We run visitor reception in offices, clinics and hotels, and want a wheeled humanoid robot that greets people, shows them the way and hands them things.
We are robot builders with a small machine shop, and will build it ourselves.

1. Volume: 100 a year. Aim for a build cost under 45,000 euros each.
2. Limits: all moulds and forming tools together may cost 150,000 euros. Two fitters build each robot.
3. Size: 1,400 to 1,750 mm tall, so that it suits seated and standing visitors. It must pass a 700 mm gap with its arms down. Mass at most 105 kg.
4. Travel: at least 0.8 m/s on hard floors and short carpet, and over 10 mm thresholds. Parked facing up or down a 5 degree ramp, it must stay there with the power off.
5. Hands: carry 5 kg in each hand and hand it over at arm's length. Fingertips at least 550 mm from the shoulder.
6. Gestures: bow 30 degrees from upright, lean, wave, point with one finger, turn and tilt the head, and show expression in the eyes.
7. Stopping: from full speed within 0.6 m, with both hands loaded and held out, without tipping. The stop button must give a category 1 stop to IEC 60204-1, and the robot must not drop its load when it is pressed.
8. Running time: 12 hours on a charge at an average of 120 W. It charges from our existing chargers, which give 29.2 V and up to 15 A.
9. Awareness: it must detect obstacles from foot height up, people in front, and the edges of stairs.
10. Public use, indoors: no cables in sight, and no openings at the body's moving joints that take a finger.
11. Service: batteries must come out without taking the body apart.

---

**What the loads ask**

Two 5 kg loads held straight ahead weigh 98 N together and lie 526 mm in front of the shoulders (222 + 222 + 82). They set the wheelbase, the waist and the shoulders. A hundred robots a year pay for simple moulds on large covers only.

**Staying upright with 10 kg held out**

1. *Three wheels.* Four would need suspension to stay down on a threshold; three always stand. The fixed front pair, 420 mm apart, drives and steers. The rear wheel is 378 mm behind.
2. *Front axle 140 mm ahead of the shoulders.* The loads then overhang it by 386 mm and tip with 98 × 0.386 = 38 N m. With the axle under the shoulders it would be 52 N m.
3. *A driven omni wheel at the rear.* A swivelling 152 mm castor would sweep a circle at least 152 mm across, where batteries and ballast belong. The omni wheel needs a 56 mm slot, takes thresholds at full diameter, and lets the tail swing on its rollers.
4. *Ballast at the tail.* Four 12 mm steel plates, 6.1 kg together, lie about 353 mm behind the front axle and give back 21 N m. The mass limit leaves room for them.
5. *A knee as well as a waist.* With a waist alone, a bow carries everything forward. A knee that leans back 25 degrees takes the waist back 440 × sin 25° = 186 mm.

**A waist that leans two ways inside one ball**

6. *Pitch and roll cross at the ball's centre,* so that the torso slides over a sphere of 107 mm radius and its gap stays small. The roll drive sits inside. A pitch drive beside it would start about 43 mm out and, being 106 mm long, end at 149; the ball is 104.5 inside. So pitch is driven from the leg by two 50 mm cranks and a push rod.
7. *The rod.* At 333 N m peak and full bow it carries 333 / (0.05 × 0.762) = 8.7 kN. Its weakest section, beside the 14 mm hole in each eye, has 12 × 8 mm of C45 and sees 91 MPa. The pins are 12 mm, in 42CrMo4.

**Twenty-four joints from one family**

8. *Joint modules.* Buying finished joints would load the cost aim 24 times over. We buy reducers, windings, bearings and brakes, and turn the housings, carriers and rotor shafts ourselves. Strain wave gears keep each drive short and leave room for a central cable in all but the smallest sizes.
9. *Torques, needed against lasting / peak, in N m.* Body and arm weights are estimates.
   - Wheels: half the loaded robot on one wheel at a 10 mm step needs 505 N × 37.7 mm = 19.0, at 103 kg with both loads; 12 / 20.
   - Waist pitch, bowed with both loads out: 72 from the loads, 43 from the arms, 15 from torso and head, so 130; 137 / 333. The knee has the same drive and, with the leg upright, the same load; leaning forward in a deep bow it would need more than the lasting torque. With 5% to spare at best, on estimates, long bows must hang on the brakes, which hold 3 × 100 = 300.
   - Waist roll, one loaded arm out sideways: 46 upright and about 71 when leaned 20 degrees; 67 / 157, so a long lean hangs on the brake. Waist yaw has the same drive and less load.
   - Shoulder pitch and roll: 26 from the load and 12 from the arm, so 38; 36 / 54. The brake holds 0.6 × 120 = 72.
   - Elbow and upper arm yaw: 15 plus the forearm; 21 / 37.
   - Wrist, load on the palm: 49 N × 82 mm = 4.0; 5 / 7.8. Forearm yaw has 7.8 / 28.
   - Neck pitch, head fully forward in a bow: 1.7; 2.4 / 4.8.
10. *Links.* Arm brackets are milled from 7075, the leg beam from 6061, and the chest frame is bent from 6 mm 5052 sheet.

**Fingers too small for motors**

11. *Tendons.* The servo measures 23.5 × 8 × 17 mm, and a finger is 15 wide and 14 thick. So seven servos sit in each hand. Four close the fingers, two bend the thumb and one swings it. A servo's 0.6 N m on a 4.3 mm radius pulls 140 N; springs open the joints. That gives 7 axes a hand and 38 in all.

**Twelve hours, and a stop that drops nothing**

12. *Batteries.* The chargers suit eight lithium iron phosphate cells in series, 25.6 V. Two 30 Ah packs hold 1,536 Wh, or 12.8 h at 120 W; one would last 6.4 h.
13. *Two supplies.* On a stop the wheels ramp down at 1 m/s², and after 1.2 s two contactors cut the drives and the brakes fall in. Forearms, wrists, hands and neck have no brakes, so a separate supply then holds them at 12 V and they keep their grip.
14. *Cables.* The 9 mm trunk passes outside the knee, waist pitch and roll drives, with slack under the covers, and goes through the waist yaw drive. Arm cables run through the hollow joints and pass beside the wrist drives.
15. *Sensing.* One scanner looks out above the base and one under the belly at foot height. Four sensors, two ahead of the front axle and two behind the rear one, watch for stair edges. Sonar in the base and depth cameras in waist and head cover the front. The waist camera looks 10 degrees down, to find stairs; much more, and the leg's rim would cut its view.

**Making, at 100 a year**

- Large covers: PC-ABS, twelve shapes in aluminium moulds. The base cover is thermoformed ABS.
- Small covers, hands and face: PA12, powder printed, which needs no tools and allows undercuts.
- Visor, chest window and eye lenses: printed resin.
- Chassis, deck, ballast, trays and rods: laser cut, bent where needed.
- Brackets, beam and gimbals: milled. Hubs, posts and the modules' metal parts: turned.
- Bought: reducers, motor parts, servos, omni wheel, tyres, packs, computers, sensors.

**Assembly and service**

1. Build modules and hands on the bench, so that they go onto the robot as finished units.
2. Bolt wheels, ballast, electronics and packs to the chassis; add deck, cover and bumpers.
3. Add pedestal and leg, then fork, gimbal and push rod, the front waist band with its camera, and the chest.
4. Build each arm outward from the shoulder, sliding the upper sleeve on before the elbow and the lower one before the hand.
5. Add neck, back plate, body covers from the base up, and head.
6. For service, the hatch and the side bumper below it come off with two screws each. Two more screws free each pack, which slides out lengthwise.

**Check against the brief**

1. Volume and cost: not costed. In-house joints, printed small covers and shared drive sizes serve the aim. A priced parts list must show the 45,000 euros.
2. Tooling and labour: not costed. Aluminium moulds for twelve shapes and bench-built units serve them. With the base cover's forming tool, each may cost 150,000 / 13 = 11,500 euros on average; quotes must bear that out, and a trial build the work of two fitters.
3. Size: met; 1,580 mm tall, within 1,400 to 1,750, and about 615 wide for the 700 gap. Mass: 89 kg specified, and an estimate by links gives 93, or 95 with the packs asked for in 8; to be weighed.
4. Travel: speed met, 12.57 rad/s × 76 mm = 0.95 m/s against 0.8. Short carpet: the wheels' lasting push, 3 × 12 / 0.076 = 474 N, far exceeds its drag; turning on it, with the rear rollers running sideways, is to be tested. Threshold: with the packs asked for in 8, a 10 mm step needs 19.5 of the 20 N m peak, at an estimated mass; the climb and the grip on the edge are to be tested. The brakes and other parts still to be added may weigh only about 3 kg before it takes all 20; beyond that the wheels need stronger drives. Ramp: the brakes hold 3 × 2.5 N m / 0.076 m = 99 N, and 105 kg, with those packs and both loads, pulls 90 N on 5 degrees; that spares under a tenth, so it must be tried at the weighed mass.
5. Hands: reach met, about 650 mm against 550. Handing over 5 kg is met on peak torque, 38 of the shoulder's 54 N m. A lasting hold at full stretch is missed by the shoulder motor, 38 against 36 N m, so the brake must take it. A handle hung in the fingers of a level hand also exceeds the wrist's lasting torque, so the brake asked for in 7 must hold it. In a hanging hand the roots of the four fingers hold 75 N against the load's 49; tendon friction is to be tested. A pinch holds only about 1 kg.
6. Gestures: the waist bows 35 degrees, but the knee's lean back takes its own angle off the bow. So 30 degrees from upright leaves the knee only 5, and balance in that bow is to be tested. The other gestures: met, as the waist leans 20 degrees to each side, the head turns 75 and tilts 20, the shoulder lifts 170 and the index finger has its own servo, except that only the pupils can change in the eyes; whether that shows expression is to be tested.
7. Stopping: the ramp takes 0.95² / (2 × 1) = 0.45 m, which leaves 0.15 m, or 0.16 s at full speed, for relay and drives to react; to be tested. Upright with both loads out, the rear wheel should lift only at about 1.7 m/s²; to be tested. Facing down a 5 degree ramp, the slope adds 0.86 to the stop's 1, so the loads must first be drawn in; how far, tests must show. Some deep bows and sideways reaches with 5 kg would tip the robot. Only the controller bars them; no mechanical stop does. Load cells at the wheels must halt the joints before one lifts; their setting is to be worked out. Category 1 stop: designed in for the wheels and all joints with brakes, to be tested. The joints without brakes stay powered to keep the grip, which IEC 60204-1 counts as category 2, so there the need is missed. With no supply at all, hands and wrists let go. Forearms, wrists and neck need brakes that close without power, and the fingers, whose 8 mm servos cannot take one, need self-locking gears, so that the stop can cut them all off too; room must be found.
8. Running time: 12.8 h to empty with new packs, so met for greeting and guiding until they have lost 6% of their capacity. Missed for carrying: at a tenth of charge, after about 11.5 h, the robot sets its load down. It needs 35 Ah packs: 2 × 35 × 25.6 × 0.9 / 120 = 13.4 h. With the present cells they would be 143 × 35 / 30 = 167 mm high, 24 more than now, and only 8 are free under the deck, so denser cells must be found. Their extra 2.3 kg or so take the 10 mm step to 19.5 N m and the pull on the ramp to 90 N, both close to the limits in 4. Charger: the voltage fits; at its full 15 A a 15 A fuse would have no margin, so the charging fuse is 20 A, with 2.5 mm² leads and a 20 A socket; a full charge is to be tested.
9. Awareness: to be tested for obstacles, people and stairs; missed for touch. The bumpers have no contact switches and, being screwed tight, could not press any; they need pressure-sensitive strips on their faces, wired to the stop circuit. Their leads, their input on the safety relay and the speed at which they still protect are to be worked out. The floor sensors look only 68 mm past the front axle, and a full-speed stop takes 450, or 600 with the time to react, so the waist camera must find stairs first. Level, it would see the floor only from 1.49 m ahead of that axle; turned 10 degrees down, with a field 58 degrees high, it sees it from 840 / tan 39° − 54 = 983 mm. The controller must cross floor that the camera has not seen at 0.15 m/s at most, and hold reversing to that too: with 0.16 s to react, the stop takes 0.15 × 0.16 + 0.15² / 2 = 0.035 m, and the rear sensors look 45 mm past their axle. Turning on the spot swings the tail sideways, where they look only 46 − 25 = 21 mm past the wheel; so the controller must then hold the tail to 0.08 m/s, and it stops in 0.08 × 0.16 + 0.08² / 2 = 0.016 m. The rear sensors, 46 mm off centre, miss the track of the front wheels, 210 off centre, when these roll backward; each needs a sensor behind it, and the sensor controller two more ports. Turning beside a stair is to be tested.
10. Cables: all electric leads are routed inside, to be tested in every pose; the thin finger tendons show at bent joints; will the buyer accept that? Finger gaps: to be tested in every pose.
11. Battery access: met; only the hatch and one bumper come off.

**Open points**

- The model that follows has no brakes in forearms, wrists and neck, and no self-locking finger gears, load cells, bumper strips, sensors behind the front wheels, speed limits for unseen floor or 35 Ah packs yet.
- These hold up its release, and so do the costing, the ramp rule, the trial at stairs and the buyer's answer on the tendons.

design.py (build123d, millimetres) builds the pieces and their assembly, and ends with product, the parts list, where each made piece names the folder of its shop programs. Part 1 of 5:

FILE: design.py
"""A wheeled humanoid reception robot with 38 driven axes."""

from bisect import bisect
from collections import defaultdict
from dataclasses import dataclass
from functools import cache
from math import asin, atan2, cos, degrees, exp, hypot, pi, radians, sin, sqrt, tan

from build123d import *


# ---- Fasteners and fits
X, Y, Z = Vector(1, 0, 0), Vector(0, 1, 0), Vector(0, 0, 1)
PITCH = {1.6: 0.35, 2: 0.4, 2.5: 0.45, 3: 0.5, 4: 0.7, 5: 0.8, 6: 1, 8: 1.25, 10: 1.5, 12: 1.75}
CLEAR = {1.6: 1.8, 2: 2.2, 2.5: 2.9, 3: 3.4, 4: 4.5, 5: 5.5, 6: 6.6, 8: 9, 10: 11}
HEAD = {1.6: 3, 2: 3.8, 2.5: 4.5, 3: 5.5, 4: 7, 5: 8.5, 6: 10, 8: 13, 10: 16}  # ISO 4762
KEY = {1.6: 1.5, 2: 1.5, 2.5: 2, 3: 2.5, 4: 3, 5: 4, 6: 5, 8: 6, 10: 8, 12: 10}
TAPPING = {2.2: (4.2, 1.8, 1.7), 2.9: (5.5, 2.4, 2.3)}  # head, head height, pilot hole
SLIP, PRESS, GLUE, BEARING_FIT, BUSH_FIT = 0.05, 0.03, 0.06, 0.012, 0.04  # on a shaft's diameter
LEAD_IN = 0.3
ANODISED = "black anodised aluminium"
FAR = 900  # a cut that runs out of the piece

# ---- Outer skins. Rows are (z, x from, x to, y from, y to); the base's are (z, reach of a lobe, reach of a side).
WALL = 2.5  # covers
BOND = 0.2  # glue line under trim
MOULDED, DRAFT = "PC-ABS V0", 0.014  # the large covers, and the slope of their faces along the pull
BASE_ROWS = [(48, 317, 224), (64, 325, 229), (94, 329, 232), (120, 325, 229), (150, 317, 222), (190, 300, 206), (228, 270, 187), (262, 236, 165), (288, 205, 148)]
SKIRT_ROWS = [(288, 202, 146), (302, 188, 137), (322, 168, 125), (351, 139, 110), (391, 108, 93), (429, 90, 86), (450, 86, 85)]
LEG_ROWS = [(425, -76, 76, -94, 56), (500, -81, 81, -106, 56), (563, -86, 86, -115, 57), (629, -97, 97, -123, 64), (680, -110, 110, -129, 80), (733, -126, 126, -133, 94),
            (775, -133, 133, -131, 103), (805, -129, 129, -121, 109), (830, -120, 120, -110, 112), (852, -112, 112, -102, 113)]
TORSO_ROWS = [(933, -76, 76, -73, 77), (961, -88, 88, -81, 85), (995, -102, 102, -91, 94), (1062, -125, 125, -111, 105), (1110, -136, 136, -117, 109), (1150, -140, 140, -117, 110),
              (1200, -141, 141, -107, 105), (1245, -143, 143, -86, 91), (1272, -133, 133, -64, 73), (1291, -102, 102, -43, 56), (1301, -58, 58, -26, 38), (1304, -30, 30, -14, 20)]
# Arm skins are drawn for the left arm, from the shoulder's and the elbow's centre; +x is outward.
UPPER_ARM_ROWS = [(-203, -31, 33, -32, 33), (-182, -32, 36, -33, 37), (-140, -33, 44, -35, 43), (-95, -33, 49, -38, 47), (-55, -33, 48, -39, 47), (-25, -32, 44, -37, 47), (0, -32, 36, -32, 36), (14, -26, 28, -26, 28)]
FOREARM_ROWS = [(-209, -34, 34, -34, 34), (-160, -38, 38, -38, 38), (-105, -40, 40, -41, 41), (-65, -40, 40, -41, 41), (-35, -38, 38, -38, 39), (-10, -34, 34, -34, 35)]
ELBOW_ROWS = [(-62, -35, 35, -18, 21), (-44, -35, 35, -18, 21), (-30, -35, 35, -18, 21), (-20, -35, 35, -18, 21), (-11, -32.5, 32.5, -16, 18), (-4, -29, 29, -11, 12)]
# The hand from the wrist's centre: +x is its back, -y the thumb's side.
HAND_ROWS = [(-128, -5, 15, -36, 36), (-112, -14, 19, -40, 40), (-82, -21, 23, -41, 41), (-55, -24, 21, -37, 37), (-32, -20, 18, -29, 29), (-12, -19, 19, -27, 27), (18, -19, 19, -27, 27)]
# The head from the neck's roll axis.
FACE_ROWS = [(-42, -10, 10, -72, -48), (-36, -27, 27, -80, -26), (-20, -49, 49, -86, 4), (5, -67, 67, -89, 36), (35, -76, 76, -88, 56), (65, -80, 80, -88, 64), (100, -80, 80, -88, 66),
             (130, -70, 70, -76, 60), (150, -52, 52, -56, 46)]
NOSE = (14, 8, 8.5, 8, 27)  # height of its tip, rise, half width, run below and above
HAIR_ROWS = [(-24, -65, 65, -62, 30), (0, -81, 81, -80, 58), (35, -96, 96, -94, 86), (75, -105, 105, -104, 102), (110, -103, 103, -105, 104), (145, -88, 88, -91, 91), (172, -62, 62, -65, 65),
             (188, -35, 35, -37, 37), (194, -12, 12, -13, 13)]

# ---- Joint modules. The output face is z = 0, and the module lies below it.
@dataclass(frozen=True)
class Drive:
    """A round drive board. The motor's three leads come straight up to it through carrier and brake."""
    name: str
    d: float
    circle: float  # of its two screws
    screw: float
    hole: float  # for the cable tube
    leads: tuple  # distance from the axis, pitch, hole, wire
    magnet: float  # diameter of the encoder ring; the sensors lie SENSOR_GAP outside it
    plug: tuple  # the bus plug: distance from the axis, width of its window in the cap
    insulator: tuple  # the ring that it lies on: bore, thickness
    poles: int = 2  # of the encoder ring; next to a brake they are short, so that their field closes through the sensor and not through the steel

    lead_holes = property(lambda b: [(k * b.leads[1], b.leads[0]) for k in (-1, 0, 1)])
    brake_pads = property(lambda b: (-0.75 * b.leads[0], -0.5 * b.leads[0]))


@dataclass(frozen=True)
class Size:
    name: int  # frame size of the reducer
    od: float
    body: float  # motor housing, and the pilot in the link
    wall: float
    flange: float
    mount: tuple  # bolt circle, screws, thread, length, depth of the heads
    out: tuple  # diameter, bolt circle, screws, thread, pilot
    gear: tuple  # output bearing, cup, circular spline: lengths; pitch diameter
    motor: tuple  # stator diameter, bore, stack, end winding, magnet ring diameter
    shaft: tuple  # diameter, cable bore, bearing diameter, width of the bearing pair
    brake: float  # thickness
    board: Drive
    board_screw: float  # length
    torque: tuple  # lasting and peak at the joint, and lasting at the motor
    grams: tuple  # reducer, stator, magnet ring, brake
    mean: float  # the mean load that the reducer's maker allows
    ratio: int = 100
    kind: str = ""

    tag = property(lambda s: f"{s.name} {s.kind}".strip())
    tube = property(lambda s: s.shaft[1] - 2 * TUBE_GAP)  # outside of the cable tube
    tube_wall = property(lambda s: 0.3 if s.tube < 10 else 0.5)
    reducer = property(lambda s: sum(s.gear[:3]))
    seat = property(lambda s: s.reducer + s.flange)  # where the link's ring bears
    disc = property(lambda s: s.reducer - DISC_SUNK + s.wall)  # back of the rotor's disc
    stack = property(lambda s: s.disc + 0.5 + s.motor[3])
    back = property(lambda s: s.stack + s.motor[2] + s.motor[3] + 0.5)  # front of the stator carrier's wall
    rear = property(lambda s: s.back + CARRIER_WALL[s.name])  # and its back
    deck = property(lambda s: s.rear + s.brake + s.board.insulator[1])  # where the board lies
    end = property(lambda s: s.deck + BOARD_T)
    length = property(lambda s: s.end + CAP_ROOM + CAP_WALL)
    inside = property(lambda s: s.body - 2 * s.wall)
    mounts = property(lambda s: circle_of(s.mount[0], s.mount[1], 180 / s.mount[1]))
    board_holes = property(lambda s: circle_of(s.board.circle, 2))


CARRIER_WALL = {8: 4, 11: 4, 14: 4, 17: 3.3, 25: 4, 32: 4}
BOARD_T, CAP_ROOM, CAP_WALL, PILOT = 1, 3, 1, 2
DISC_SUNK, BRAKE_CHAMBER = 0.5, (0.8, 2.4)  # the rotor's disc reaches into the reducer's recess; the friction disc runs between these depths of the brake
TUBE_PRESS, TUBE_COLLAR = 0.02, (1.5, 0.3)  # the cable tube's interference; width and thickness of its flanged end
RETAINED, CENTRED = 0.02, 0.01  # play of a seat that retaining compound holds, and of the housing's pilot in the reducer
CARRIER_SEAT, TUBE_GAP = 0.8, 0.25  # the ledge that the stator carrier stops on; air between the cable tube and the rotor
MAGNET_Z, SENSOR_GAP = (0.3, 2.3), 2  # the encoder ring's faces, from the board
MICRO = Drive("micro", 18.6, 14, 1.6, 0, (7.2, 2.4, 1.4, 0.8), 8, (4.3, 7), (10, 1))
SMALL = Drive("small", 34.6, 29, 2, 6, (14.5, 3.6, 2.6, 1.3), 15, (13, 15), (24.5, 1))
MEDIUM = Drive("medium", 42, 36, 2, 8, (18, 3.2, 2.2, 1.7), 17, (15, 19), (39, 2.7), poles=6)
LARGE = Drive("large", 62, 55, 3, 16, (27, 4.6, 3.4, 2.8), 30, (24, 16), (59, 2.7), poles=10)
MOTOR_POLES = 4  # to each pole of such a ring, so that the encoder alone commutates the motor
GAP_PAD, GAP_PAD_AT = (16, 7, 3), 12.8  # under the medium board's bridge, between encoder ring and motor leads: sizes as sold, and distance from the axis
# The wheels: 50 to 1, 0.95 m/s. Their parking brakes hold on a slope of 6 degrees. Falling in at speed, with the gears' drag, the two in front give 1.2 m/s2.
# The rear wheel lifts at 3.8 m/s2; with both arms out, at 2.3 with 5 kg in one hand and at 1.7 with 5 kg in each.
WHEEL_RATIO, WHEEL_TORQUE, WHEEL_SPEED, WHEEL_BRAKE = 50, (12, 20), 720, 0.05
S8 = Size(8, 30, 21, 1, 2, (25.5, 4, 2, 25, 2.5), (17, 12, 4, 2.5, 6), (5, 12, 4.5, 20.3), (14, 8, 5, 1, 18), (3, 0, 6, 5), 0, MICRO, 6, (2.4, 4.8, 0.035), (62, 6, 5, 0), 3.3)
S11 = Size(11, 40, 30, 1, 2, (35, 4, 2.5, 20, 2.5), (24, 17, 4, 3, 9), (5, 5.5, 3.5, 27.9), (21, 11, 7, 1, 26), (5, 0, 9, 6), 0, MICRO, 6, (5, 7.8, 0.07), (85, 18, 11, 0), 5.5)  # flat type
S14 = Size(14, 50, 38, 1.5, 2.5, (44, 4, 3, 35, 3.5), (28, 22, 6, 3, 12), (7, 17.5, 6, 35.6), (28, 15, 7, 1.5, 34), (8, 5.5, 12, 7), 0, SMALL, 6, (7.8, 28, 0.12), (270, 30, 20, 0), 11)
S17F = Size(17, 60, 48, 1.5, 3, (54, 6, 3, 30, 4.5), (36, 28, 8, 4, 16), (8, 12, 6.5, 43.2), (37, 19, 7, 1.5, 44), (10, 7.5, 15, 8), 10, MEDIUM, 18, (21, 37, 0.3), (400, 58, 36, 95), 27, kind="flat")
S17 = Size(17, 60, 48, 1.5, 3, (54, 6, 3, 40, 4.5), (36, 28, 8, 4, 16), (8, 21.5, 6.5, 43.2), (37, 19, 9, 1.5, 44), (10, 7.5, 15, 8), 10, MEDIUM, 18, (36, 54, 0.4), (460, 72, 44, 95), 39, 120)
S25 = Size(25, 85, 67, 2, 4, (75, 8, 4, 55, 4.5), (56, 46, 6, 5, 28), (11, 27, 10, 63.5), (53, 30, 14, 2.5, 62), (17, 14.5, 26, 10), 11.5, LARGE, 20, (67, 157, 1), (1240, 220, 120, 225), 108)
S32 = Size(32, 110, 90, 2.5, 4, (100, 8, 5, 65, 7), (74, 60, 8, 6, 36), (14, 32, 12, 81.3), (73, 37, 16, 3, 84), (20, 14.5, 32, 14), 11.5, LARGE, 20, (137, 333, 2), (2500, 480, 250, 420), 216)

# ---- Axes
KNEE_Z, WAIST_Z, YAW_Z = 410, 850, 960
SHOULDER_X, SHOULDER_Z, UPPER_ARM, FOREARM = 174, 1222, 222, 222
NECK_Z, NECK_RISE = 1322, 62  # pitch axis, and from it up to the roll axis
POSE = {"shoulder pitch": -4.5, "shoulder roll": 8, "upper arm yaw": 20, "elbow": 6, "forearm yaw": 22, "wrist roll": 4, "wrist pitch": -13, "neck yaw": -18, "neck pitch": 0, "neck roll": 5}
# The knee bends as a person's does: it takes the hips back, which balances the bow of the waist.
# The elbow bends until the sleeve of the upper arm nears its cuff, and the thumb until it lies on the palm; an opposed thumb stops the first fingers in a pinch.
RANGE = {"knee": (-10, 25), "waist pitch": (-15, 35), "waist roll": (-20, 20), "waist yaw": (-60, 60), "neck yaw": (-75, 75), "neck pitch": (-25, 35), "neck roll": (-20, 20),
         "shoulder pitch": (-50, 170), "shoulder roll": (0, 120), "upper arm yaw": (-90, 90), "elbow": (0, 120), "forearm yaw": (-90, 90), "wrist roll": (-30, 30), "wrist pitch": (-45, 45)}


# ---- Brackets between two modules. Each is drawn on the output face of the first; the second's axis lies along x.
@dataclass(frozen=True)
class Bracket:
    on: Size
    thick: float  # of the plate on the output
    clock: float  # of the output's holes
    holds: Size
    face: tuple  # middle of the second module's output face
    ring: float  # thickness of the ring that carries it
    screw: float  # length of the screws into the output
    sunk: float = 0  # depth of their counterbores
    foot: float = 0  # an L: half its width at the corner
    rib: float = 0  # and where its plate thickens toward the ring
    slot: tuple = ()  # the cable lies in a groove on its plate, and dives to the plug between these two, where the rib is
    cheek: tuple = ()  # where the cover is screwed to its plate
    way: tuple = ()  # a T: the cable hole under its ring, as (distance from the axis, diameter)

    front = property(lambda b: b.face[0] - b.holds.seat)
    rear = property(lambda b: b.front - b.ring)
    module = property(lambda b: frame(b.face, X, -Y if b.slot else Y))  # its plug looks toward the cable
    flared = property(lambda b: b.way and b.face[2] - b.way[0] < 2 * b.thick)  # the cable must start its bend inside the plate
    rib_depth = property(lambda b: -b.face[2] - b.holds.body / 2 - 0.5)

    @property
    def holes(b):
        """The output's holes that neither ring nor cable slot covers."""
        head = HEAD[b.on.out[3]] / 2
        return [(x, y) for x, y in output_holes(b.on, b.clock) if not (b.rear - head < x < b.front + head if b.face[2] > 0 else b.rib and x > 0 and abs(y) < 6)]


SHOULDER = Bracket(S17, 8, 22.5, S17, (30, 0, 44), 8, 14, way=(33, 6))
UPPER = Bracket(S17, 8, 22.5, S17F, (114, 0, -30), 8, 12, sunk=3, foot=15, rib=31, slot=(48, 65), cheek=((34, -9), (34, 9)))
ELBOW = Bracket(S17F, 5, 0, S17F, (24, 0, UPPER_ARM - UPPER.face[0]), 8, 12, way=(34, 7))
FORE = Bracket(S17F, 7.5, 22.5, S14, (114, 0, -24), 8, 12, sunk=2.5, foot=10, rib=31, slot=(52, 68), cheek=((48, -6), (48, 6)))
NECK = Bracket(S14, 4, 30, S8, (19, 0, 32), 4.5, 10, way=(16, 6))
NOD = Bracket(S8, 4, 45, S8, (19, NECK_RISE, -19), 4.5, 8, foot=9, cheek=((0, NECK_RISE / 2),))
CABLE_WAY, CABLE_GROOVE, CABLE_EXIT = 5, 1.5, 9  # width; depth of the groove; length of the slot in which the cable leaves the bore
BEND, TRUNK, BRANCH, ARM_CABLE, WRIST_CABLE, COAX = 3, 9, 4, 3.2, 2, 1.2  # the least radius in diameters, and the diameters; a branch is flat, and this is its thickness
RIB_FILLET = 2
COVER_SCREW, BAND_SCREW = 2.5, 2  # hold sleeves, cheeks and bands to the brackets

# ---- Leg and waist
LEG_FACE = 48  # x of the output faces of knee and waist pitch
PITCH_DRIVE = (-15, 690)  # y, z
BEAM_X, BEAM_TOP, BEAM_HEAD = (-27, 13), 762, (-16, 34)
BEAM_RIM, BEAM_HAUNCH = 62, (15, 704, 40)  # full-depth walls round the pitch drive: radius in front; y, z and radius behind
BEAM_WINDOWS = (468, 552)  # for the branches to knee and waist pitch
WAIST_CRANK, CRANK_T, CRANK_EYE = 50, 18, 14
ROD_T, ROD_EYE, ROD_HALF, ROD_BUSH = 8, 13, 9, 14
ROD_PIN, PIN_HEAD, PIN_JOURNAL, PIN_THREAD = 12, (16, 2), 9.5, (6, 14)  # diameter; head; length under the rod; retaining screw and depth of its hole
TRUNNION, TRUNNION_LENGTH, TRUNNION_THREAD, TRUNNION_HEAD = 16, 16, (12, 18), (24, 11)  # shoulder screws to ISO 7379, tightened to 45 N m
TRUNNION_BUSH = (18, 12, 24)  # diameter, length and collar, to ISO 3547
FORK_IN, FORK_OUT, FORK_BASE, FORK_R, FORK_FILLET, FORK_FOOT = 67, 81, 24, 18, 9, 45
GIMBAL_IN, GIMBAL_OUT, GIMBAL_H, ROLL_FACE, GIMBAL_RING = 48, 65.9, 44, 42, 12
FORK_SCREWS = [(x, y) for x in (-18, 4) for y in (-6, 24)]
BAND_X, BAND_FRONT_Y, BAND_REAR_Z, GIMBAL_END = 57, -16, 32, 16  # screws of the waist band
CAP_SCREWS = [(y, 790) for y in (-9, 9)]
KNEE_CAP_SCREWS = [(y, 366) for y in (-10, 10)]
BEAM_HALF, BEAM_MID, LEG_SCREWS = 42, -7, (515, 590)
ROLL_PLATE = 12
DECK_Z, DECK_T = 285, 12
FOOT_X, FOOT_Y, FOOT_T, PEDESTAL_T = (22, 88), 50, 14, 14
FOOT_SCREWS = [(x, y) for x in (34, 76) for y in (-38, 38)]

# ---- Chest frame
FRAME_T, FRAME_R, FRAME_FOOT, FRAME_Y, FRAME_TOP = 6, 9, 60, 48, 1262
FRAME_WINDOW = (1130, 50)  # height, diameter
FRAME_X = SHOULDER_X - SHOULDER.face[2] - S17.seat
FRAME_Z = YAW_Z + S25.seat
NECK_FACE = NECK_Z - NECK.face[2]
BRIDGE_T, BRIDGE_Y = 10, 30
BRIDGE_Z = NECK_FACE - S14.seat
BRIDGE_SCREWS = [(y, BRIDGE_Z - BRIDGE_T / 2) for y in (-23, 23)]
HUB, HUB_Z, HUB_SCREWS = (50, 24, 18), 1080, (-30, 30)
COLLAR_SCREWS = [(-43, 0), (43, 0)]
BACK_SCREWS = [(x * (FRAME_X - FRAME_T / 2), z) for x in (-1, 1) for z in (1085, 1185)]

# ---- Wrist: a universal joint, rolled by a rod and pitched by the module inside it
WRIST_DRIVE, WRIST_DRIVE_FACE = 37, 7.1  # from the forearm's output down to the roll drive, and across to its output face
WRIST_REACH = FOREARM - FORE.face[0]
WRIST_IN, WRIST_OUT, WRIST_LUG, WRIST_DISC, WRIST_CRANK = 20.5, 24.5, 7, 10, 14
WRIST_FACE, WRIST_GIMBAL, WRIST_RING, WRIST_PIVOT, WRIST_BUSH, STRUT_SCREWS = 19, 20.1, 7, 5, 7, (-12, 12)

# ---- Covers
WHITE, BLACK, GREY, MAGENTA = "white paint", "black paint", "#38383a paint", "#d22a86 paint"
THIN = 2  # wall of the arm covers
WELL_FLOOR = 2  # under the head of a sunk screw
KNEE_R, WAIST_R, SHOULDER_R, ELBOW_R = 82, 107, 49, 36
LEG_FULL, TORSO_FULL, ARM_FULL, HEAD_FULL = 2.2, 2.3, 2.3, 2.2


@dataclass(frozen=True)
class Band:
    """The middle strip of a joint's ball, drawn in its module's frame."""
    on: Size
    ring: float  # thickness of the link's ring, on whose back it is screwed
    centre: float  # from the output face to the middle of the ball
    r: float
    half: float
    edge: float  # radius at its edges
    gap: float  # half the opening for the link
    screw: float


SHOULDER_BAND = Band(S17, SHOULDER.ring, SHOULDER.face[0], 43, 23.7, 36.5, 27, BAND_SCREW)
ELBOW_BAND = Band(S17F, ELBOW.ring, ELBOW.face[0], 35, 18.5, 34, 21, BAND_SCREW)
NECK_BAND = Band(S8, NECK.ring, NECK.face[0], 20, 15, 19, 15.6, BAND_SCREW)
KNEE_BAND = Band(S32, LEG_FACE - S32.seat - BEAM_X[0], LEG_FACE, KNEE_R, 29, 76.7, 57, 3)
NECK_COVER = (33, 28)  # half its width and depth
NECK_CHEEK, CHEEK_SEAM = [(-9, 28), (2, 14), (40, 24), (40, 100), (-9, 100)], (0.8, 0.6, 8)  # corners of a cheek; width, depth and corner radius of its seam
SLOT_ENDS = (-34, 153)  # of the shoulder's slot, in degrees over the top from the torso's side
SHOULDER_CUFF = (-43, 0.5)  # where black meets white: height on the arm's axis, and slope outward
ELBOW_TOP, ELBOW_CUFF, SLEEVE_HEM = (-38.5, 0.62), (-56, 0.5), (-190, -0.3)  # the same, sloping to the back
SHOULDER_TIE, ELBOW_TIE = (-23, -46), (24, -39)  # screws that draw two cheeks together
ELBOW_WALL, ELBOW_NOTCH = 1.6, 48
ELBOW_DISH, DISH_GAP = (36, 47), 1  # a cone round the upper arm at full bend, however that is turned: its radii; room at the sleeve's hem
ELBOW_HALF, ELBOW_EDGE = 38, 16  # the barrel: half its width, which takes the brake too, and the radius of its rims
HEM_CLEAR = 35.5  # over the elbow's axis: the sleeve's hem clears the barrel as the upper arm turns
PLUG = (-70, 13, 30)  # oval cap over the sleeve's screw: height, width, length
WAIST_BAND, WAIST_OPEN = 64.5, (-32, 32, 57)  # half width; front, rear and furthest edge of its opening for the yoke
WAIST_CAMERA, CAMERA_WINDOW = (-88, 5), (46, 7)  # y of its face, height over the middle; half the width and height of its window
WAIST_LOOK = 10  # degrees that the camera and its window are turned down about the ball's centre; past 11 the leg's rim would cut its view
SHIELD_R, SHIELD_Y, SHIELD_ANGLE = WAIST_R - WALL - 1, (-38, 63), 60  # under the bands and caps; it reaches this far from upright to each side
SHIELD_SCREWS = [(x, 58) for x in (-18, 18)]
LEG_TIES = [(x * k, -52, z) for x, z in ((68, 530), (114, 752)) for k in (-1, 1)]  # where the rear shell's wells meet the front's posts
LEG_HEM = [(-140, 425), (-97, 438), (-83, 454), (-59, 474), (-21, 492), (20, 499), (70, 502), (140, 504)]
COLLAR_INSET, COLLAR_SEAT, COLLAR_FRONT = 8, (503, 514), -62  # the knee's collar: how far it lies inside the leg; the band that is bonded; y of its ends
HIP_RIM = [(140, 851), (100, 850), (60, 848), (19, 843), (-19, 835), (-68, 823), (-100, 814), (-121, 807), (-140, 802)]
LEG_PANEL = [[(140, 822), (117, 812), (90, 787), (62, 752), (36, 712), (21, 660), (16, 590), (18, 515), (25, 472), (38, 459), (56, 463), (74, 480), (92, 505)], [(140, 505)]]
TORSO_TIES = [(x * k, y, z) for x, y, z in ((79, -28, 978), (120, -34, 1110), (62, -26, 1280)) for k in (-1, 1)]
BIB = [(0, 962), (35, 968), (60, 985), (80, 1016), (98, 1057), (111, 1100), (117, 1160), (115, 1222), (108, 1266), (104, 1310)]
NECKLINE = [(0, 1109), (21, 1115), (38, 1135), (50, 1180), (56, 1224), (59, 1264), (62, 1310)]
STRIPE = [(111.6, 1100), (121, 1145), (127, 1198), (126, 1251), (121, 1280), (117, 1310)]
PANEL_T = 2.5  # chest and leg panels, on top of their shells
CHEST_CAMERA = (-103, 1076)
BACK_PLATE_T, BACK_WELLS = 4, [(x, z) for x in (-72, 72) for z in (1095, 1175)]
STOP_BUTTON, FAN_Z, SPEAKER_X, SPEAKER_Z = (94, 1222), 1160, 32, 1098

# ---- Head, from the roll axis
HEAD_PLATE, HEAD_RIB = 4, (10, 4, 12)  # the ribs run down past the flange: x, width, depth
HEAD_Y = -NOD.face[0]  # back of the head frame
FACE_POSTS = [(x * k, z) for x, z in ((20, 22), (48, 96)) for k in (-1, 1)]
HAIR_WELLS, HAIR_TIES = [(-44, 66), (44, 66)], [(-84, 96), (84, 96), (0, 176)]
HEAD_BOARD_SCREWS = [(-26, 70), (26, 70)]
HAIR_VENTS, HAIR_VENT_D = [(y, z) for y in (8, 14, 20) for z in range(106, 137, 6)] + [(12, 68)], 2.5  # on each side
HAIR_T = 7  # the front hair is thick enough for its carved locks
EYE, EYE_TURN, EYE_D = (42, -75.5, 50), 24, 33
EYELIDS = [[(-7, -21), (9, -15.5), (17.5, 0), (13, 16), (2, 25)], [(2, 25), (-12, 16), (-17.5, 0), (-14.5, -12), (-7, -21)]]  # up, outward
MOUTH = [[(-13, -12), (0, -18), (13, -12)], [(13, -12), (4, -11), (0, -11.6), (-4, -11), (-13, -12)]]
LIPS_Y = -84
FRINGE = [[(-60, -40), (-60, -15)], [(-60, -15), (-72, 12), (-79, 40)], [(-79, 40), (-70, 24)], [(-70, 24), (-76, 52), (-76, 77)], [(-76, 77), (-50, 81), (-20, 91), (9, 109)], [(9, 109), (-6, 84)],
          [(-6, 84), (9, 90), (24, 102)], [(24, 102), (18, 90)], [(18, 90), (38, 98), (54, 110)], [(54, 110), (68, 94), (77, 62), (75, 30), (68, 2), (60, -17)], [(60, -17), (60, -40)]]
LOCKS = [[(-84, 72), (-68, 98), (-48, 116), (-26, 128)], [(-93, 56), (-90, 98), (-74, 138), (-46, 172)], [(-62, 76), (-38, 94), (-16, 111), (0, 128)], [(-10, 88), (8, 103), (22, 116), (30, 128)],
         [(62, 146), (80, 108), (86, 64), (80, 24), (68, -8)], [(-72, -2), (-82, 26), (-85, 50), (-82, 70)]]
LOCK_R, LOCK_DEPTH = 6, 2.8
BOW = [(0, 138), (18, 134), (40, 125), (60, 132), (70, 153), (64, 173), (48, 179), (26, 172), (0, 164)]
BOW_Y, BOW_CURVE, VISOR_T = -109, 320, 3
HEAD_CAMERA, DEPTH_CAMERA = (-101, 151), (90, 20, 23)
LENSES, LENS_PORT, LENS_WINDOW = (-40, -10, 10, 40), 13.5, (15, 1)  # the ports through the visor, and the glass in each: diameter, thickness
MICROPHONE, MICROPHONE_AT = (6, 2.7), (57, -96)  # behind the visor

# ---- Hands, drawn as the left from the wrist's centre
HAND_FULL = 2.6
PALM_LINE = [(-30, -52), (-14, -52), (-4, -55), (6, -66), (11.5, -80), (14, -104), (17, -122), (22, -132)]  # between black palm and white back
FINGERS = {"index": (6, -26, -132), "middle": (6, -8.5, -134), "ring": (4.5, 9, -131), "little": (2.5, 26.5, -127)}  # knuckles
PHALANX, FINGERTIP, FINGER_W, FINGER_T, TONGUE, FINGER_PIN = 26, 25, 15, 14, 7.6, 2
PIN_LENGTH, PIN_KNURL, PIN_PLAY = 14, (2.06, 2.5), 0.3  # the knurl: diameter and length; play in the tongue
JOINT_GAP = 7.3  # from a pivot to the shoulder of the phalanx on it
FINGER_BEND, THUMB_BEND, FULL_BEND, THUMB_KNUCKLE = 6, 2, 90, 70
FIST = (1, 0.7, 0.4)  # how far the joints of a finger follow its knuckle
TENDON_X, TENDON_HOLE, TENDON_SPAN = -4.4, 1.6, (4, -8)  # it runs free from above a pivot to below it
SPRING_D, SPRING_WIRE, SPRING_LEG, SPRING_SLOT = 6.4, 0.5, 10, 2  # the slot: half its width
SPRING_COILS, SPRING_FREE = 6, 80  # free: degrees past straight
SPRING_SIDE = SPRING_COILS * SPRING_WIRE / 2  # from the coil's middle to each leg
CRADLE_PLAY, CRADLE_LIP, TENDON_SLIT = 0.3, 1.5, 0.9  # round the coil; height over the pivot; half the width of the tendon's way through it
PAD, PAD_R = (10, 8.5, 1.5), 3
SERVO, SERVO_SHAFT = (23.5, 8, 17), (6, 4, 3.5)  # case; output: from the case's end, diameter, height
THUMB_BEARING, THUMB_SEAT, THUMB_HUB = (10, 19, 7), (23, 4.5), (6, 6)  # bore, diameter, width; boss and its height over the ball's middle; the servo's hexagon and its length
THUMB_BED = 0.3  # on the diameters: the bearing is bedded in epoxy, which takes up the scatter of its sintered seats
SPOOL_D, SPOOL_CORE, SERVO_X = 11, 8, -6  # the tendon servos
THUMB_AXIS, THUMB_BALL, THUMB_ROOT, THUMB_TILT, THUMB_SWING = (-10, -16, -63), 14.5, (-27, 0, -39), 25, (-10, 60)
PALM_SCREWS, PALM_SEAT, KNUCKLE_TOP = [(8, -78), (24, -78)], 4, 14
HAND_BOARD = (5, -15, -33, 30, 19)  # x, y, z of its corner; length, width
HAND_PLATE, HAND_TANG = (10, 4), (-4.5, -30, -49)  # steel under the wrist's ear: half width, thickness; x and z at which it narrows past the thumb's servo, and its end

WHEEL_R, OMNI_W, OMNI_Y, ROLLER, ROLLERS = 76, 50, 238, (24, 40), 6
TYRE_W, TYRE_BORE, TREADS, AXLE_Y, FRONT_FACE, HUB_T = 40, 120, 30, -140, 188, 8  # the front axle lies as far forward as the bumpers let it
LOBES, SIDES = (90, 210, 330), (30, 150, 270)  # directions from +x
CHASSIS_Z, CHASSIS_T, CHASSIS_REACH = 108, 12, (316, 221)
CHASSIS_TOP = CHASSIS_Z + CHASSIS_T
OMNI_SLOT, WHEEL_ROOM = OMNI_W / 2 + 3, 74  # half the width of the rear wheel's slot; how far the slots reach past an axle
CHASSIS_WINDOWS, DECK_WINDOW = [(-66, 66, -203, -152, 10), (-46, 46, -140, -60, 10)], (-96, 96, -122, -84, 12)  # weight over the front axle steadies nothing
COUNTERWEIGHTS, WEIGHT_REACH, WEIGHT_FRONT, WEIGHT_SCREWS = 4, (294, 200), (45, 152), [(-58, OMNI_Y), (58, OMNI_Y)]  # plates round the rear wheel; their front edge: half its width, y
WHEEL_BRACKET, BELLY_Z, BELLY_T = (20, 46), 44, 2  # thickness, half width
BELLY = [(184, -184), (184, -62), (246, -62), (90, 210), (OMNI_SLOT, 210), (OMNI_SLOT, OMNI_Y - WHEEL_ROOM)]
BELLY_TONGUE = (64, 90, 276)  # reaches under the rear wheel's bracket
BRACKET_SCREW, BELLY_SCREW = 36, 30  # either side of the axle
POST_R, POST_D, POST_THREAD, DECK_REACH, SUNK_HEAD = 135, 25, (10, 26), (200, 141), 22.4
COVER_HEM, COVER_T, COVER_R, COVER_OPEN = 118, 3, 7, (176, 122)
COVER_TOP = BASE_ROWS[-1][0]
COVER_SCREWS = [(133, SIDES[0]), (133, SIDES[1]), (188, LOBES[0])]  # reach, direction
BUMPER_T, BUMPER_SEAM, BUMPER_BEVEL = 4.5, 120, (7, 1.5)  # the bevel along their top: width, depth
LOBE_TOP = [(0, 190), (33, 185), (55, 175), (76, 162), (100, 143), (124, 132), (150, 132)]
LOBE_HEM = [(0, 56), (70, 61), (105, 71), (150, 94)]
SIDE_TOP, SIDE_ARCH = [(0, 148), (65, 143), (125, 131)], [(0, 115), (69, 107), (125, 89)]
LOBE_SCREWS, SIDE_SCREWS, LEDGE, LUG_R = [(304, -34), (304, 34)], [(212, -80), (212, 80)], 3, 6
APRON = [(-224, 160), (-224, 94), (-188, BELLY_Z)]  # under a side bumper's arch
BATTERY, BATTERY_U, BATTERY_V, TRAY_T = (250, 98, 143), 20, 51.5, 1.5  # the packs slide out toward SIDES[0]
TRAY_SCREWS = [(u, v) for u in (-BATTERY[0] / 2 - 8, BATTERY[0] / 2 + 8) for v in (-28, 28)]
HATCH, HATCH_R, HATCH_SCREWS = (156, 106), 12, [(192, -52), (192, 52)]
SLOT_TOP, SLOT_BACK, SCANNER_Y, LOW_SCANNER_Y = 302, -58, -93, -158
SCANNER_D, SCANNER_HOLES = 35, [(-22, 24), (22, 24)]
FLOOR_SENSOR, FLOOR_SENSOR_HOLES, FLOOR_SENSORS = (12, 12, 10), [(-10, 0), (10, 0)], [(k * x, y) for x, y in ((164, -208), (46, 283)) for k in (-1, 1)]
SKIRT_RIM = [(-130, 396), (-91, 400), (-72, 414), (-40, 428), (9, 440), (60, 445), (130, 446)]
SKIRT_SEAM, SKIRT_HEM = ((45, COVER_TOP), (4, 446)), COVER_TOP + 0.4
BAY_SCREWS = [(-75, -69), (75, -69)]
STAY_SCREWS, STAY_T = [(-84, -14), (-84, 14)], 3
SONAR, SONAR_TILT, SONAR_PITCH, SONAR_D = (0, -209, 186), 21, 24, 16
PANEL_UNITS, PANEL_Y, PANEL_NICHE = ((-26, 322), (0, 322), (26, 322)), 146, (41, 305)  # the niche's half width and floor
TRUNK_HOLE, SONAR_HOLE, BATTERY_HOLES, CABLE_HOLE = (-40, 122), (-92, -113), [(176, -20), (176, 20)], 24  # the packs plug in behind the hatch
UNDER_CHASSIS = {"Navigation computer": ([(0, -75)], (130, 100, 42), [(-71, -35), (-71, 35), (71, -35), (71, 35)]), "Contactor": ([(100, -8), (150, -8)], (40, 44, 50), [(0, -28), (0, 28)]),
                 "Converter": ([(-104, 30)], (52, 84, 28), [(0, -48), (0, 48)]), "Safety relay": ([(197, -16)], (36, 72, 24), [(0, -42), (0, 42)]), "Brake chopper": ([(-166, -2)], (40, 64, 24), [(0, -38), (0, 38)]),
                 "Sensor controller": ([(-90, -166)], (30, 46, 16), [(0, -29), (0, 29)])}
POWER_BOARD, POWER_AT, POWER_HOLES, STANDOFF = (130, 120), (0, 46), [(x, y) for x in (-60, 60) for y in (-55, 55)] + [(10, 14)], 8
POWER_PLUGS = {"battery 1": (57, -11), "battery 2": (57, -31), "gauge 1": (45, -46), "gauge 2": (45, -54), "contactors": (8, -20), "chopper": (-57, 26), "converter": (-50, 5), "computer": (0, 51), "relay": (56, 18),
               "trunk": (-31, -34), "trunk signals": (-38, -51), "Charging socket": (22, -51), "Main switch": (22, 25), "Key switch": (8, 25), "rear wheel": (-10, -51), "left wheel": (40, 51),
               "right wheel": (-40, 51)}  # on the board, which hangs face down
POWER_PEGS, PEG_HOLE = {"contactors": (8.2, -5.6), "trunk": (5.3, -5.6)}, 1.8  # the two largest sockets are keyed to the board: from their middles
COMPUTER_GAP = 12  # between the control unit and the back plate: the fan blows through it
COMPUTER, COMPUTER_Z, COMPUTER_HOLES = (110, 100, 40), 1128, [(x, y) for x in (-61, 61) for y in (-15, 15)]
FAN_HOLES = [(x, y) for x in (-20, 20) for y in (-20, 20)]


def polygon(points, plane=Plane.XY):
    return plane * Face(Wire.make_polygon([(*p, 0) for p in broken(points)]))


def broken(points):
    """Corners of an outline; a third number is the chamfer on that corner."""
    out = []
    for before, p, after in zip([points[-1], *points], points, [*points[1:], points[0]]):
        ways = [Vector(q[0] - p[0], q[1] - p[1]).normalized() * p[2] for q in (before, after)] if len(p) > 2 else [Vector(0, 0)]
        out += [(p[0] + w.X, p[1] + w.Y) for w in ways]
    return out


def belt(wheels, plane=Plane.XY):
    """The face inside a belt laid anticlockwise round (x, y, radius); radius 0 is a sharp corner, and under 0 a hollow one."""
    runs, edges = [], []
    for (x0, y0, r0), (x1, y1, r1) in zip(wheels, [*wheels[1:], wheels[0]]):
        out = atan2(y1 - y0, x1 - x0) - pi / 2 + asin((r0 - r1) / hypot(x1 - x0, y1 - y0))
        runs.append([Vector(x + r * cos(out), y + r * sin(out)) for x, y, r in ((x0, y0, r0), (x1, y1, r1))])
    for (a, b), (c, _) in zip(runs, [*runs[1:], runs[0]]):
        edges += [Edge.make_line(a, b)] + ([Edge.make_tangent_arc(b, b - a, c)] if (c - b).length > 1e-6 else [])
    return plane * Face(Wire(edges))


def rounded(x0, x1, y0, y1, r, plane=Plane.XY):
    return belt([(x0 + r, y0 + r, r), (x1 - r, y0 + r, r), (x1 - r, y1 - r, r), (x0 + r, y1 - r, r)], plane)


def flowing(runs, plane=Plane.XY):
    """The face inside runs of points; each run is one smooth curve, and straight lines close the gaps between runs."""
    edges = []
    for run, after in zip(runs, [*runs[1:], runs[0]]):
        if len(run) > 1:
            edges.append(Edge.make_spline([Vector(p) for p in run]))
        if run[-1] != after[0]:
            edges.append(Edge.make_line(run[-1], after[0]))
    return plane * Face(Wire(edges))


def both_sides(run):
    """A run that starts on the centre line, continued to the other side."""
    return [(-x, y) for x, y in run[:0:-1]] + list(run)


def prism(face, way, start, end):
    return Solid.extrude(face.translate(way * start), way * (end - start))


def peg(at, way, d, length, start=0.0, draft=0.0):
    plane, r, long = Plane(Vector(at) + Vector(way).normalized() * start, z_dir=way), d / 2, length - start
    return Solid.make_cone(r, r + draft * long, long, plane) if draft else Solid.make_cylinder(r, long, plane)


def drilled(spots, d):
    """Through holes along z."""
    return [peg((x, y, 0), Z, d, 2 * FAR, -FAR) for x, y in spots]


def block(x0, x1, y0, y1, z0, z1):
    return Solid.make_box(abs(x1 - x0), abs(y1 - y0), abs(z1 - z0), Plane((min(x0, x1), min(y0, y1), min(z0, z1))))


def ball(r, at=(0, 0, 0), pole=Z, seam=None):
    return Solid.make_sphere(r, Plane(at, x_dir=seam, z_dir=pole))


def seat(at, way, d, length):
    """A bore with a lead-in at its mouth."""
    r = d / 2
    return Solid.revolve(polygon([(0, 0), (r + LEAD_IN, 0), (r, LEAD_IN), (r, length), (0, length)], Plane.XZ), 360, Axis.Z).moved(Plane(at, z_dir=way).location)


def spigot(at, way, d, length):
    """A pilot with a lead-in at its tip."""
    return Solid.revolve(polygon([(0, 0), (d / 2, 0), (d / 2, length, LEAD_IN), (0, length)], Plane.XZ), 360, Axis.Z).moved(Plane(at, z_dir=way).location)


def circle_of(d, count, start=0.0):
    return [(d / 2 * cos(radians(start + 360 * k / count)), d / 2 * sin(radians(start + 360 * k / count))) for k in range(count)]


def frame(at=(0, 0, 0), z=Z, x=None, side=1):
    """A place from its origin and axes; side -1 gives the place on the robot's right."""
    flip = lambda v: v and Vector(side * Vector(v).X, Vector(v).Y, Vector(v).Z)
    return Plane(flip(at), x_dir=flip(x), z_dir=flip(z)).location


def point(place, at=(0, 0, 0)):
    return (place * Pos(at)).position


def heading(place, way=Z):
    return (point(place, way) - point(place)).normalized()


def listed(vector):
    return [round(v, 6) for v in vector]


def turned(points):
    with BuildPart() as piece:
        revolve(polygon(points, Plane.XZ), Axis.Z)
    return piece.part


def make_mirrored(maker, *sizes):
    return mirror(maker(*sizes), Plane.YZ)


def make_ring(bore, d, z0, z1):
    return turned([(bore / 2, z0), (d / 2, z0), (d / 2, z1), (bore / 2, z1)])


def make_cap_screw(d, length):
    with BuildPart() as screw:
        revolve(polygon([(0, -length), (d / 2, -length, 0.12 * d), (d / 2, 0), (HEAD[d] / 2, 0), (HEAD[d] / 2, d, 0.1 * d), (0, d)], Plane.XZ), Axis.Z)
        with BuildSketch(Plane.XY.offset(d)):
            RegularPolygon(KEY[d] / 2, 6, major_radius=False)
        extrude(amount=-0.55 * d, mode=Mode.SUBTRACT)
    return screw.part


def make_countersunk_screw(d, length, head):
    with BuildPart() as screw:
        revolve(polygon([(0, -length), (d / 2, -length, 0.12 * d), (d / 2, (d - head) / 2), (head / 2, 0), (0, 0)], Plane.XZ), Axis.Z)
        with BuildSketch():
            RegularPolygon(0.3 * d, 6, major_radius=False)
        extrude(amount=-0.36 * d, mode=Mode.SUBTRACT)
    return screw.part


def make_button_screw(d, length, head, high):
    with BuildPart() as screw:
        revolve(flowing([[(0, -length)], [(0.4 * d, -length)], [(d / 2, 0.1 * d - length)], [(d / 2, 0)], [(head / 2, 0)], [(head / 2, 0.15 * high), (0.38 * head, 0.65 * high), (0.2 * head, high)], [(0, high)]], Plane.XZ), Axis.Z)
        with BuildSketch(Plane.XY.offset(high)):
            RegularPolygon(d / 3, 6, major_radius=False)
        extrude(amount=-0.6 * high, mode=Mode.SUBTRACT)
    return screw.part


def make_tapping_screw(d, length):
    head, high, _ = TAPPING[d]
    with BuildPart() as screw:
        revolve(polygon([(0, -length), (0.1 * d, -length), (d / 2, 0.8 * d - length), (d / 2, 0), (head / 2, 0), (head / 2, 0.55 * high), (head / 3, high), (0, high)], Plane.XZ), Axis.Z)
        with BuildSketch(Plane.XY.offset(high)):
            Rectangle(head / 2, d / 5)
            Rectangle(d / 5, head / 2)
        extrude(amount=-high / 2, mode=Mode.SUBTRACT)
    return screw.part


def make_shoulder_screw(d, length, thread, reach, head, high):
    with BuildPart() as screw:
        r = (d - SLIP) / 2
        revolve(polygon([(0, -reach), (thread / 2, -reach, 0.12 * thread), (thread / 2, 0), (r, 0), (r, length), (head / 2, length), (head / 2, length + high, 0.1 * high), (0, length + high)], Plane.XZ), Axis.Z)
        with BuildSketch(Plane.XY.offset(length + high)):
            RegularPolygon(KEY[thread] / 2 * 0.8, 6, major_radius=False)
        extrude(amount=-0.6 * high, mode=Mode.SUBTRACT)
    return screw.part


# ---- The parts list, filled as the robot is put together
pieces, makers, modules, places, bodies = {}, {}, {}, defaultdict(list), defaultdict(list)
joins, joints, couples, loops, drives, springs, cables, tools, order = ([] for _ in range(9))


def made(name, material, finish, maker, *sizes, **more):
    pieces.setdefault(name, {"folder": name.lower().replace(" ", "_"), "material": material, "finish": finish, **more})
    makers.setdefault(name, (maker, sizes))
    return name


def handed(name, side, finish, maker, *sizes, material="PA12"):
    """A cover as drawn for the left side, or its mirror image."""
    return made(f"Left {name}", material, finish, maker, *sizes) if side > 0 else made(f"Right {name}", material, finish, make_mirrored, maker, *sizes)


def bought(name, sold_as, maker, *sizes, **more):
    pieces.setdefault(name, {"bought": sold_as, **more})
    makers.setdefault(name, (maker, sizes))
    return name


def thread(d, start, end, male=False):
    return {"male": male, "d": d, "pitch": PITCH[d], "from": listed(start), "to": listed(end)}


def put(name, body, place):
    places[name].append(place)
    bodies[body].append(copy := f"{name}-{len(places[name])}")
    return copy


def step(steps, copies, way, travel):
    steps.append({"put": [copies] if isinstance(copies, str) else list(copies), "from": listed(Vector(way).normalized()), "travel": travel})


def fit(steps, name, body, place, way=Z, travel=40):
    """Adds one copy, which comes in from way as seen in its own place."""
    step(steps, copy := put(name, body, place), heading(place, way), travel)
    return copy


def group(steps, name, inner, way, travel):
    steps.append({"group": name, "steps": inner})
    step(steps, "@" + name, way, travel)


def screws(steps, body, place, spots, d, length, way=Z, travel=None):
    """A set of screws whose heads bear at spots and face way; 2.2 and 2.9 are screws for plastics."""
    if d in TAPPING:
        name = bought(f"Tapping screw {d}x{length}", f"TAPPING {d}x{length}", make_tapping_screw, d, length)
    else:
        name = bought(f"Screw M{d}x{length}", f"ISO4762 M{d}x{length}", make_cap_screw, d, length)
    step(steps, [put(name, body, place * frame(spot, way)) for spot in spots], heading(place, way), travel or length + 2)


def shoulder_screw(steps, body, place, d, length, size, reach, head, high):
    name = bought(f"Shoulder screw {d}x{length}", f"shoulder screw {d} x {length}, M{size}, 12.9", make_shoulder_screw, d, length, size, reach, head, high,
                  material="alloy steel", finish="blackened steel", threads=[thread(size, (0, 0, 0), (0, 0, -reach), True)])
    return fit(steps, name, body, place, Z, length + reach + 2)


def hinge(name, on, moves, at, axis, span=None, **more):
    joints.append({"name": name, "type": "hinge", "on": on, "moves": moves, "at": listed(at), "axis": listed(axis), **({"range": list(span)} if span else {}), **more})


def copies(name):
    maker, sizes = makers[name]
    piece = maker(*sizes)
    return [place * piece for place in places[name]]


def oval(z, reach, full, angles=range(0, 360, 18)):
    """(angle, point) of a superellipse from its back round; reach is (-x, +x, -y, +y), and full is 2 for an ellipse."""
    x, y, a, b = (reach[1] - reach[0]) / 2, (reach[3] - reach[2]) / 2, (reach[0] + reach[1]) / 2, (reach[2] + reach[3]) / 2
    ways = [(t, -sin(radians(t)), cos(radians(t))) for t in angles]
    return [(t, Vector(x + a * u / (r := (abs(u) ** full + abs(v) ** full) ** (1 / full)), y + b * v / r, z)) for t, u, v in ways]


def visage(z, reach, full):
    """An oval with the nose blended into its front."""
    tip, rise, wide, below, above = NOSE
    out = rise * exp(-((z - tip) / (above if z > tip else below)) ** 2)
    angles = [*range(0, 145, 24), 157, 166, 172, 176, 180, 184, 188, 194, 203, *range(216, 360, 24)]
    return [(t, p - Y * (out * exp(-(p.X / wide) ** 2) * (90 < t < 270))) for t, p in oval(z, reach, full, angles)]

@cache
def half_oval(way, seam=None):
    """The section of a half shell that is pulled this way along y. It leans in from its seam, which is its middle if none is given, and runs on past it."""
    def section(z, reach, full):
        a, middle = reach[1], (reach[3] - reach[2]) / 2 if seam is None else seam
        b, past = reach[2 + (way > 0)] - way * middle, 8
        ways = [(t, cos(radians(t)), sin(radians(t))) for t in (-past, 0, *range(10, 171, 16), 180, 180 + past)]
        on_curve = [(t, u / (r := (abs(u) ** full + max(v, 0) ** full) ** (1 / full)), v / r) for t, u, v in ways]
        return [(t, Vector(way * (a - 1.5 * DRAFT * b * v) * u, middle + way * b * v, z)) for t, u, v in on_curve]
    return section


def outline(ring):
    """A closed curve through (angle, point), or a half of one with a square tail."""
    angles, points = zip(*ring)
    if not angles[0]:
        return Wire([Edge.make_spline(list(points), periodic=True, parameters=[*angles, 360])])
    tail = Y * (150 if points[0].X < 0 else -150)
    return Wire([Edge.make_spline(list(points), parameters=list(angles)), *Wire.make_polygon([points[-1], points[-1] + tail, points[0] + tail, points[0]], close=False).edges()])


def trefoil(z, reach, full):
    """The same of a triangle with round corners, one of them at the back; reach is (lobe, side)."""
    lobe, side = reach
    out, corner, points = 2 * (lobe - side), 2 * side - lobe, []
    for t in range(0, 360, 12):
        off = radians(abs((t + 60) % 120 - 60))
        on_corner = off < atan2(corner * sin(pi / 3), out + corner / 2)
        r = out * cos(off) + sqrt(corner ** 2 - (out * sin(off)) ** 2) if on_corner else side / cos(pi / 3 - off)
        points.append((t, Vector(-r * sin(radians(t)), r * cos(radians(t)), z)))
    return points


def faired(rows, count):
    """Rows at even steps along the surface, on curves through the given ones that never overshoot them."""
    steps = [hypot(b[0] - a[0], max(abs(v - u) for u, v in zip(a[1:], b[1:]))) for a, b in zip(rows, rows[1:])]
    rates = [[(v - u) / h for u, v in zip(a, b)] for a, b, h in zip(rows, rows[1:], steps)]
    slopes = [rates[0], *([2 * p * q / (p + q) if p * q > 0 else 0 for p, q in zip(a, b)] for a, b in zip(rates, rates[1:])), rates[-1]]
    out = []
    for i in range(count):
        s, k = i * sum(steps) / (count - 1), 0
        while k < len(steps) - 1 and s > steps[k]:
            s, k = s - steps[k], k + 1
        t, h = s / steps[k], steps[k]
        out.append([(1 + 2 * t) * (1 - t) ** 2 * a + t * (1 - t) ** 2 * h * p + t * t * (3 - 2 * t) * b + t * t * (t - 1) * h * q for a, b, p, q in zip(rows[k], rows[k + 1], slopes[k], slopes[k + 1])])
    return out


def skin(rows, inset=0.0, low=0.0, high=0.0, full=2.0, count=14, section=oval):
    """A smooth solid through rows, its surface moved in by inset, and its two ends moved in by low and high."""
    return lofted(tuple(rows), inset, low, high, full, count, section)


@cache
def lofted(rows, inset, low, high, full, count, section):
    fine = faired([r if len(r) == 3 else (r[0], -r[1], r[2], -r[3], r[4]) for r in rows], 240)
    columns = []
    for c in range(1, len(fine[0])):
        moved = []
        for a, r, b in zip([fine[0], *fine], fine, [*fine[1:], fine[-1]]):
            run = hypot(b[0] - a[0], b[c] - a[c])
            moved.append((r[0] + inset * (b[c] - a[c]) / run, r[c] - inset * (b[0] - a[0]) / run))
        columns.append(moved)

    def reach(column, z):
        k = min(max(bisect(column, (z,)), 1), len(column) - 1)
        (z0, r0), (z1, r1) = column[k - 1], column[k]
        return r0 + (r1 - r0) * (z - z0) / (z1 - z0)
    first, last = rows[0][0], rows[-1][0]
    levels = [first + low + (r[0] - first) * (last - high - first - low) / (last - first) for r in faired(fine, count)]
    return Solid.make_loft([outline(section(z, [reach(c, z) for c in columns], full)) for z in levels])


def output_holes(s, clock=0.0):
    return circle_of(s.out[1], s.out[2], clock)


def make_bearing_outer_ring(s):
    """The reducer's case: the outer race of its crossed roller bearing, and the wall round the cup."""
    race, cup, sunk = s.out[0] / 2 + 0.05, s.gear[3] / 2 + s.name / 16, s.mount[4]
    wide, roller, step_r = s.gear[0], s.gear[0] / 6, (s.mount[0] - HEAD[s.mount[2]]) / 2 - 0.25
    with BuildPart() as ring:
        revolve(polygon([(race, -0.5), (step_r, -0.5), (step_r, -sunk), (s.od / 2, -sunk), (s.od / 2, -wide - s.gear[1]), (cup, -wide - s.gear[1]), (cup, 0.8 - wide), (race, 0.8 - wide),
                         (race, -wide / 2 - roller), (race + roller, -wide / 2), (race, roller - wide / 2)], Plane.XZ), Axis.Z)
        add(drilled(s.mounts, CLEAR[s.mount[2]]), mode=Mode.SUBTRACT)
    return ring.part


def make_output_flange(s):
    """The inner race, with the tapped output face; the rollers are drawn as one ring."""
    race, wide, roller, bore = s.out[0] / 2, s.gear[0], s.gear[0] / 6, max(s.tube, 2) / 2
    with BuildPart() as flange:
        revolve(polygon([(s.out[4] / 2, 0, LEAD_IN), (race, 0), (race, roller - wide / 2), (race + roller, -wide / 2), (race, -wide / 2 - roller), (race, -wide), (bore, -wide),
                         (bore, -PILOT - 0.5), (s.out[4] / 2, -PILOT - 0.5)], Plane.XZ), Axis.Z)
        with Locations(output_holes(s)):
            Hole(s.out[3] / 2)
    return flange.part


def make_flexspline(s):
    r, t, top, boss = s.gear[3] / 2 - 0.05, max(0.012 * s.gear[3], 0.4), -s.gear[0], s.out[0] / 2 - 1
    bore = (s.shaft[0] if s.shaft[1] else 2) / 2  # as wide as the wave generator's: a sleeve through both backs the output flange while the cable tube is pressed in
    return turned([(bore, top), (boss, top), (boss, top - t), (r, top - t), (r, -s.reducer + 1), (r - t, -s.reducer + 1), (r - t, top - 2 * t), (boss, top - 2 * t), (boss, top - 5 * t), (bore, top - 5 * t)])


def make_cable_tube(s):
    """Pressed into the output flange up to its collar, it turns with the output and keeps the through cable off the rotor as far as the board."""
    bore, r, floor, (wide, thick) = s.tube / 2 - s.tube_wall, (s.tube + TUBE_PRESS) / 2, -PILOT - 0.5, TUBE_COLLAR
    return turned([(bore, floor + thick), (r + wide, floor + thick), (r + wide, floor), (r, floor), (r, -s.gear[0]), (s.tube / 2, -s.gear[0] - 1), (s.tube / 2, -s.end), (bore, -s.end)])


def make_circular_spline(s):
    with BuildPart() as ring:
        front, r = s.gear[2] - s.reducer, s.gear[3] / 2  # the fine teeth are drawn as smooth faces
        revolve(polygon([(r, front), (s.od / 2, front), (s.od / 2, -s.reducer), (s.body / 2, -s.reducer), (s.body / 2, 1 - s.reducer), (r, 1 - s.reducer)], Plane.XZ), Axis.Z)
        add(drilled(s.mounts, CLEAR[s.mount[2]]), mode=Mode.SUBTRACT)
    return ring.part


def make_wave_generator(s):
    r, front, back, balls = s.gear[3] / 2 - 0.1 - max(0.012 * s.gear[3], 0.4), s.gear[2] - s.reducer, 1 - s.reducer, 0.04 * s.gear[3]
    return turned([(s.shaft[0] / 2, front), (r - 3 * balls, front), (r - 3 * balls, front - balls), (r - balls, front - balls), (r - balls, front), (r, front), (r, back), (s.shaft[0] / 2, back)])


def housing_section(s):
    bore, rear, out, pilot = s.inside / 2, s.inside / 2 + s.wall / 5, (s.body - SLIP) / 2, 0.8 - s.reducer
    ledge, centre = bore - CARRIER_SEAT, (s.body - CENTRED) / 2
    return [(bore, pilot), (centre, pilot), (centre, -s.reducer), (s.od / 2, -s.reducer), (s.od / 2, -s.seat), (out, -s.seat), (out, -s.end, LEAD_IN), (rear, -s.end, 0.2), (rear, -s.back),
            (ledge, -s.back), (ledge, 1 - s.back), (bore, 1 - s.back)]


def make_motor_housing(s):
    with BuildPart() as housing:
        revolve(polygon(housing_section(s), Plane.XZ), Axis.Z)
        add(drilled(s.mounts, CLEAR[s.mount[2]]), mode=Mode.SUBTRACT)
    return housing.part


def carrier_section(s):
    rim, nose, seat_r, hole = s.inside / 2 + s.wall / 5 - RETAINED / 2, (s.motor[1] - GLUE) / 2, (s.shaft[2] - BEARING_FIT) / 2, s.shaft[2] / 2 - 0.6
    front, rear, floor, recess = -s.disc - 0.8, -s.rear, -s.disc - 0.8 - s.shaft[3], s.board.circle / 2 - s.board.screw - 0.5
    points = [(seat_r, front, 0.2), (nose, front, 0.2), (nose, -s.stack - s.motor[2]), (nose + 0.6, -s.stack - s.motor[2]), (nose + 0.6, -s.back), (rim, -s.back, LEAD_IN), (rim, rear)]
    return points + ([(hole, rear)] if s.brake else [(recess, rear), (recess, rear + 2.5), (hole, rear + 2.5)]) + [(hole, floor), (seat_r, floor)]


def make_stator_carrier(s):
    with BuildPart() as carrier:
        revolve(polygon(carrier_section(s), Plane.XZ), Axis.Z)
        add(drilled(s.board_holes, s.board.screw) + drilled(s.board.lead_holes, s.board.leads[2]), mode=Mode.SUBTRACT)
    return carrier.part


def rotor_section(s):
    r, bore, hub, rim = s.shaft[0] / 2, s.shaft[1] / 2, s.shaft[0] / 2 + 1, (s.motor[4] - s.wall * 4 / 3 - GLUE) / 2
    tip, stop, face, tail = s.gear[2] - s.reducer, 1 - s.reducer, DISC_SUNK - s.reducer, MAGNET_Z[0] - s.deck
    return [(bore, tip), (r - RETAINED / 2, tip, LEAD_IN), (r - RETAINED / 2, stop), (hub, stop), (hub, face), (rim, face), (rim, -s.disc), (r + 0.4, -s.disc), (r + 0.4, -s.disc - 0.8),
            (r, -s.disc - 0.8), (r, tail, LEAD_IN), (bore, tail)]


def make_rotor_shaft(s):
    return turned(rotor_section(s))


def make_magnet_ring(s):
    out, steel, gap, face, end = s.motor[4] / 2, s.motor[4] / 2 - s.wall * 2 / 3, s.motor[0] / 2 + 0.3, DISC_SUNK - s.reducer, -s.stack - s.motor[2]
    return turned([(steel, face), (out, face), (out, end), (gap, end), (gap, -s.disc), (steel, -s.disc)])


def make_stator(s):
    bore, r, top, low, coil = s.motor[1] / 2, s.motor[0] / 2, -s.stack, -s.stack - s.motor[2], s.motor[3]
    return turned([(bore, top), (bore + 1, top), (bore + 1, top + coil), (r - 0.6, top + coil), (r - 0.6, top), (r, top), (r, low), (r - 0.6, low), (r - 0.6, low - coil), (bore + 1, low - coil), (bore + 1, low), (bore, low)])


def make_bearing_ring(bore, d, top, wide, outer):
    """One ring of a double-row ball bearing; the balls are drawn as ridges on the inner one"""
    r0, r1 = bore / 2, d / 2
    race, deep = (r0 + r1) / 2 + (0.025 if outer else -0.025), (r1 - r0) / 5
    rows = [(race + rise, top - wide * (row + shift)) for row in (0.25, 0.75) for shift, rise in ((-0.1, 0), (0, deep), (0.1, 0))]
    return turned([(r1 if outer else r0, top), (race, top), *rows, (race, top - wide), (r1 if outer else r0, top - wide)])


def make_brake_body(s):
    """Pressure plate, a chamber for the friction disc, and behind it armature, springs and coil. In size 17 these have 7.6: armature 1.6, gap 0.1, coil 4.3 and back iron 1.6."""
    top, r, bore, chamber = -s.rear, s.inside / 2 - 0.3, s.shaft[0] / 2 + 1, s.board.circle / 2 - s.board.screw - 0.5
    plate, armature = (top - depth for depth in BRAKE_CHAMBER)
    with BuildPart() as brake:
        revolve(polygon([(bore, top), (r, top), (r, top - s.brake), (bore, top - s.brake), (bore, armature), (chamber, armature), (chamber, plate), (bore, plate)], Plane.XZ), Axis.Z)
        add(drilled(s.board_holes, CLEAR[s.board.screw]) + drilled(s.board.lead_holes, s.board.leads[2]), mode=Mode.SUBTRACT)
    return brake.part
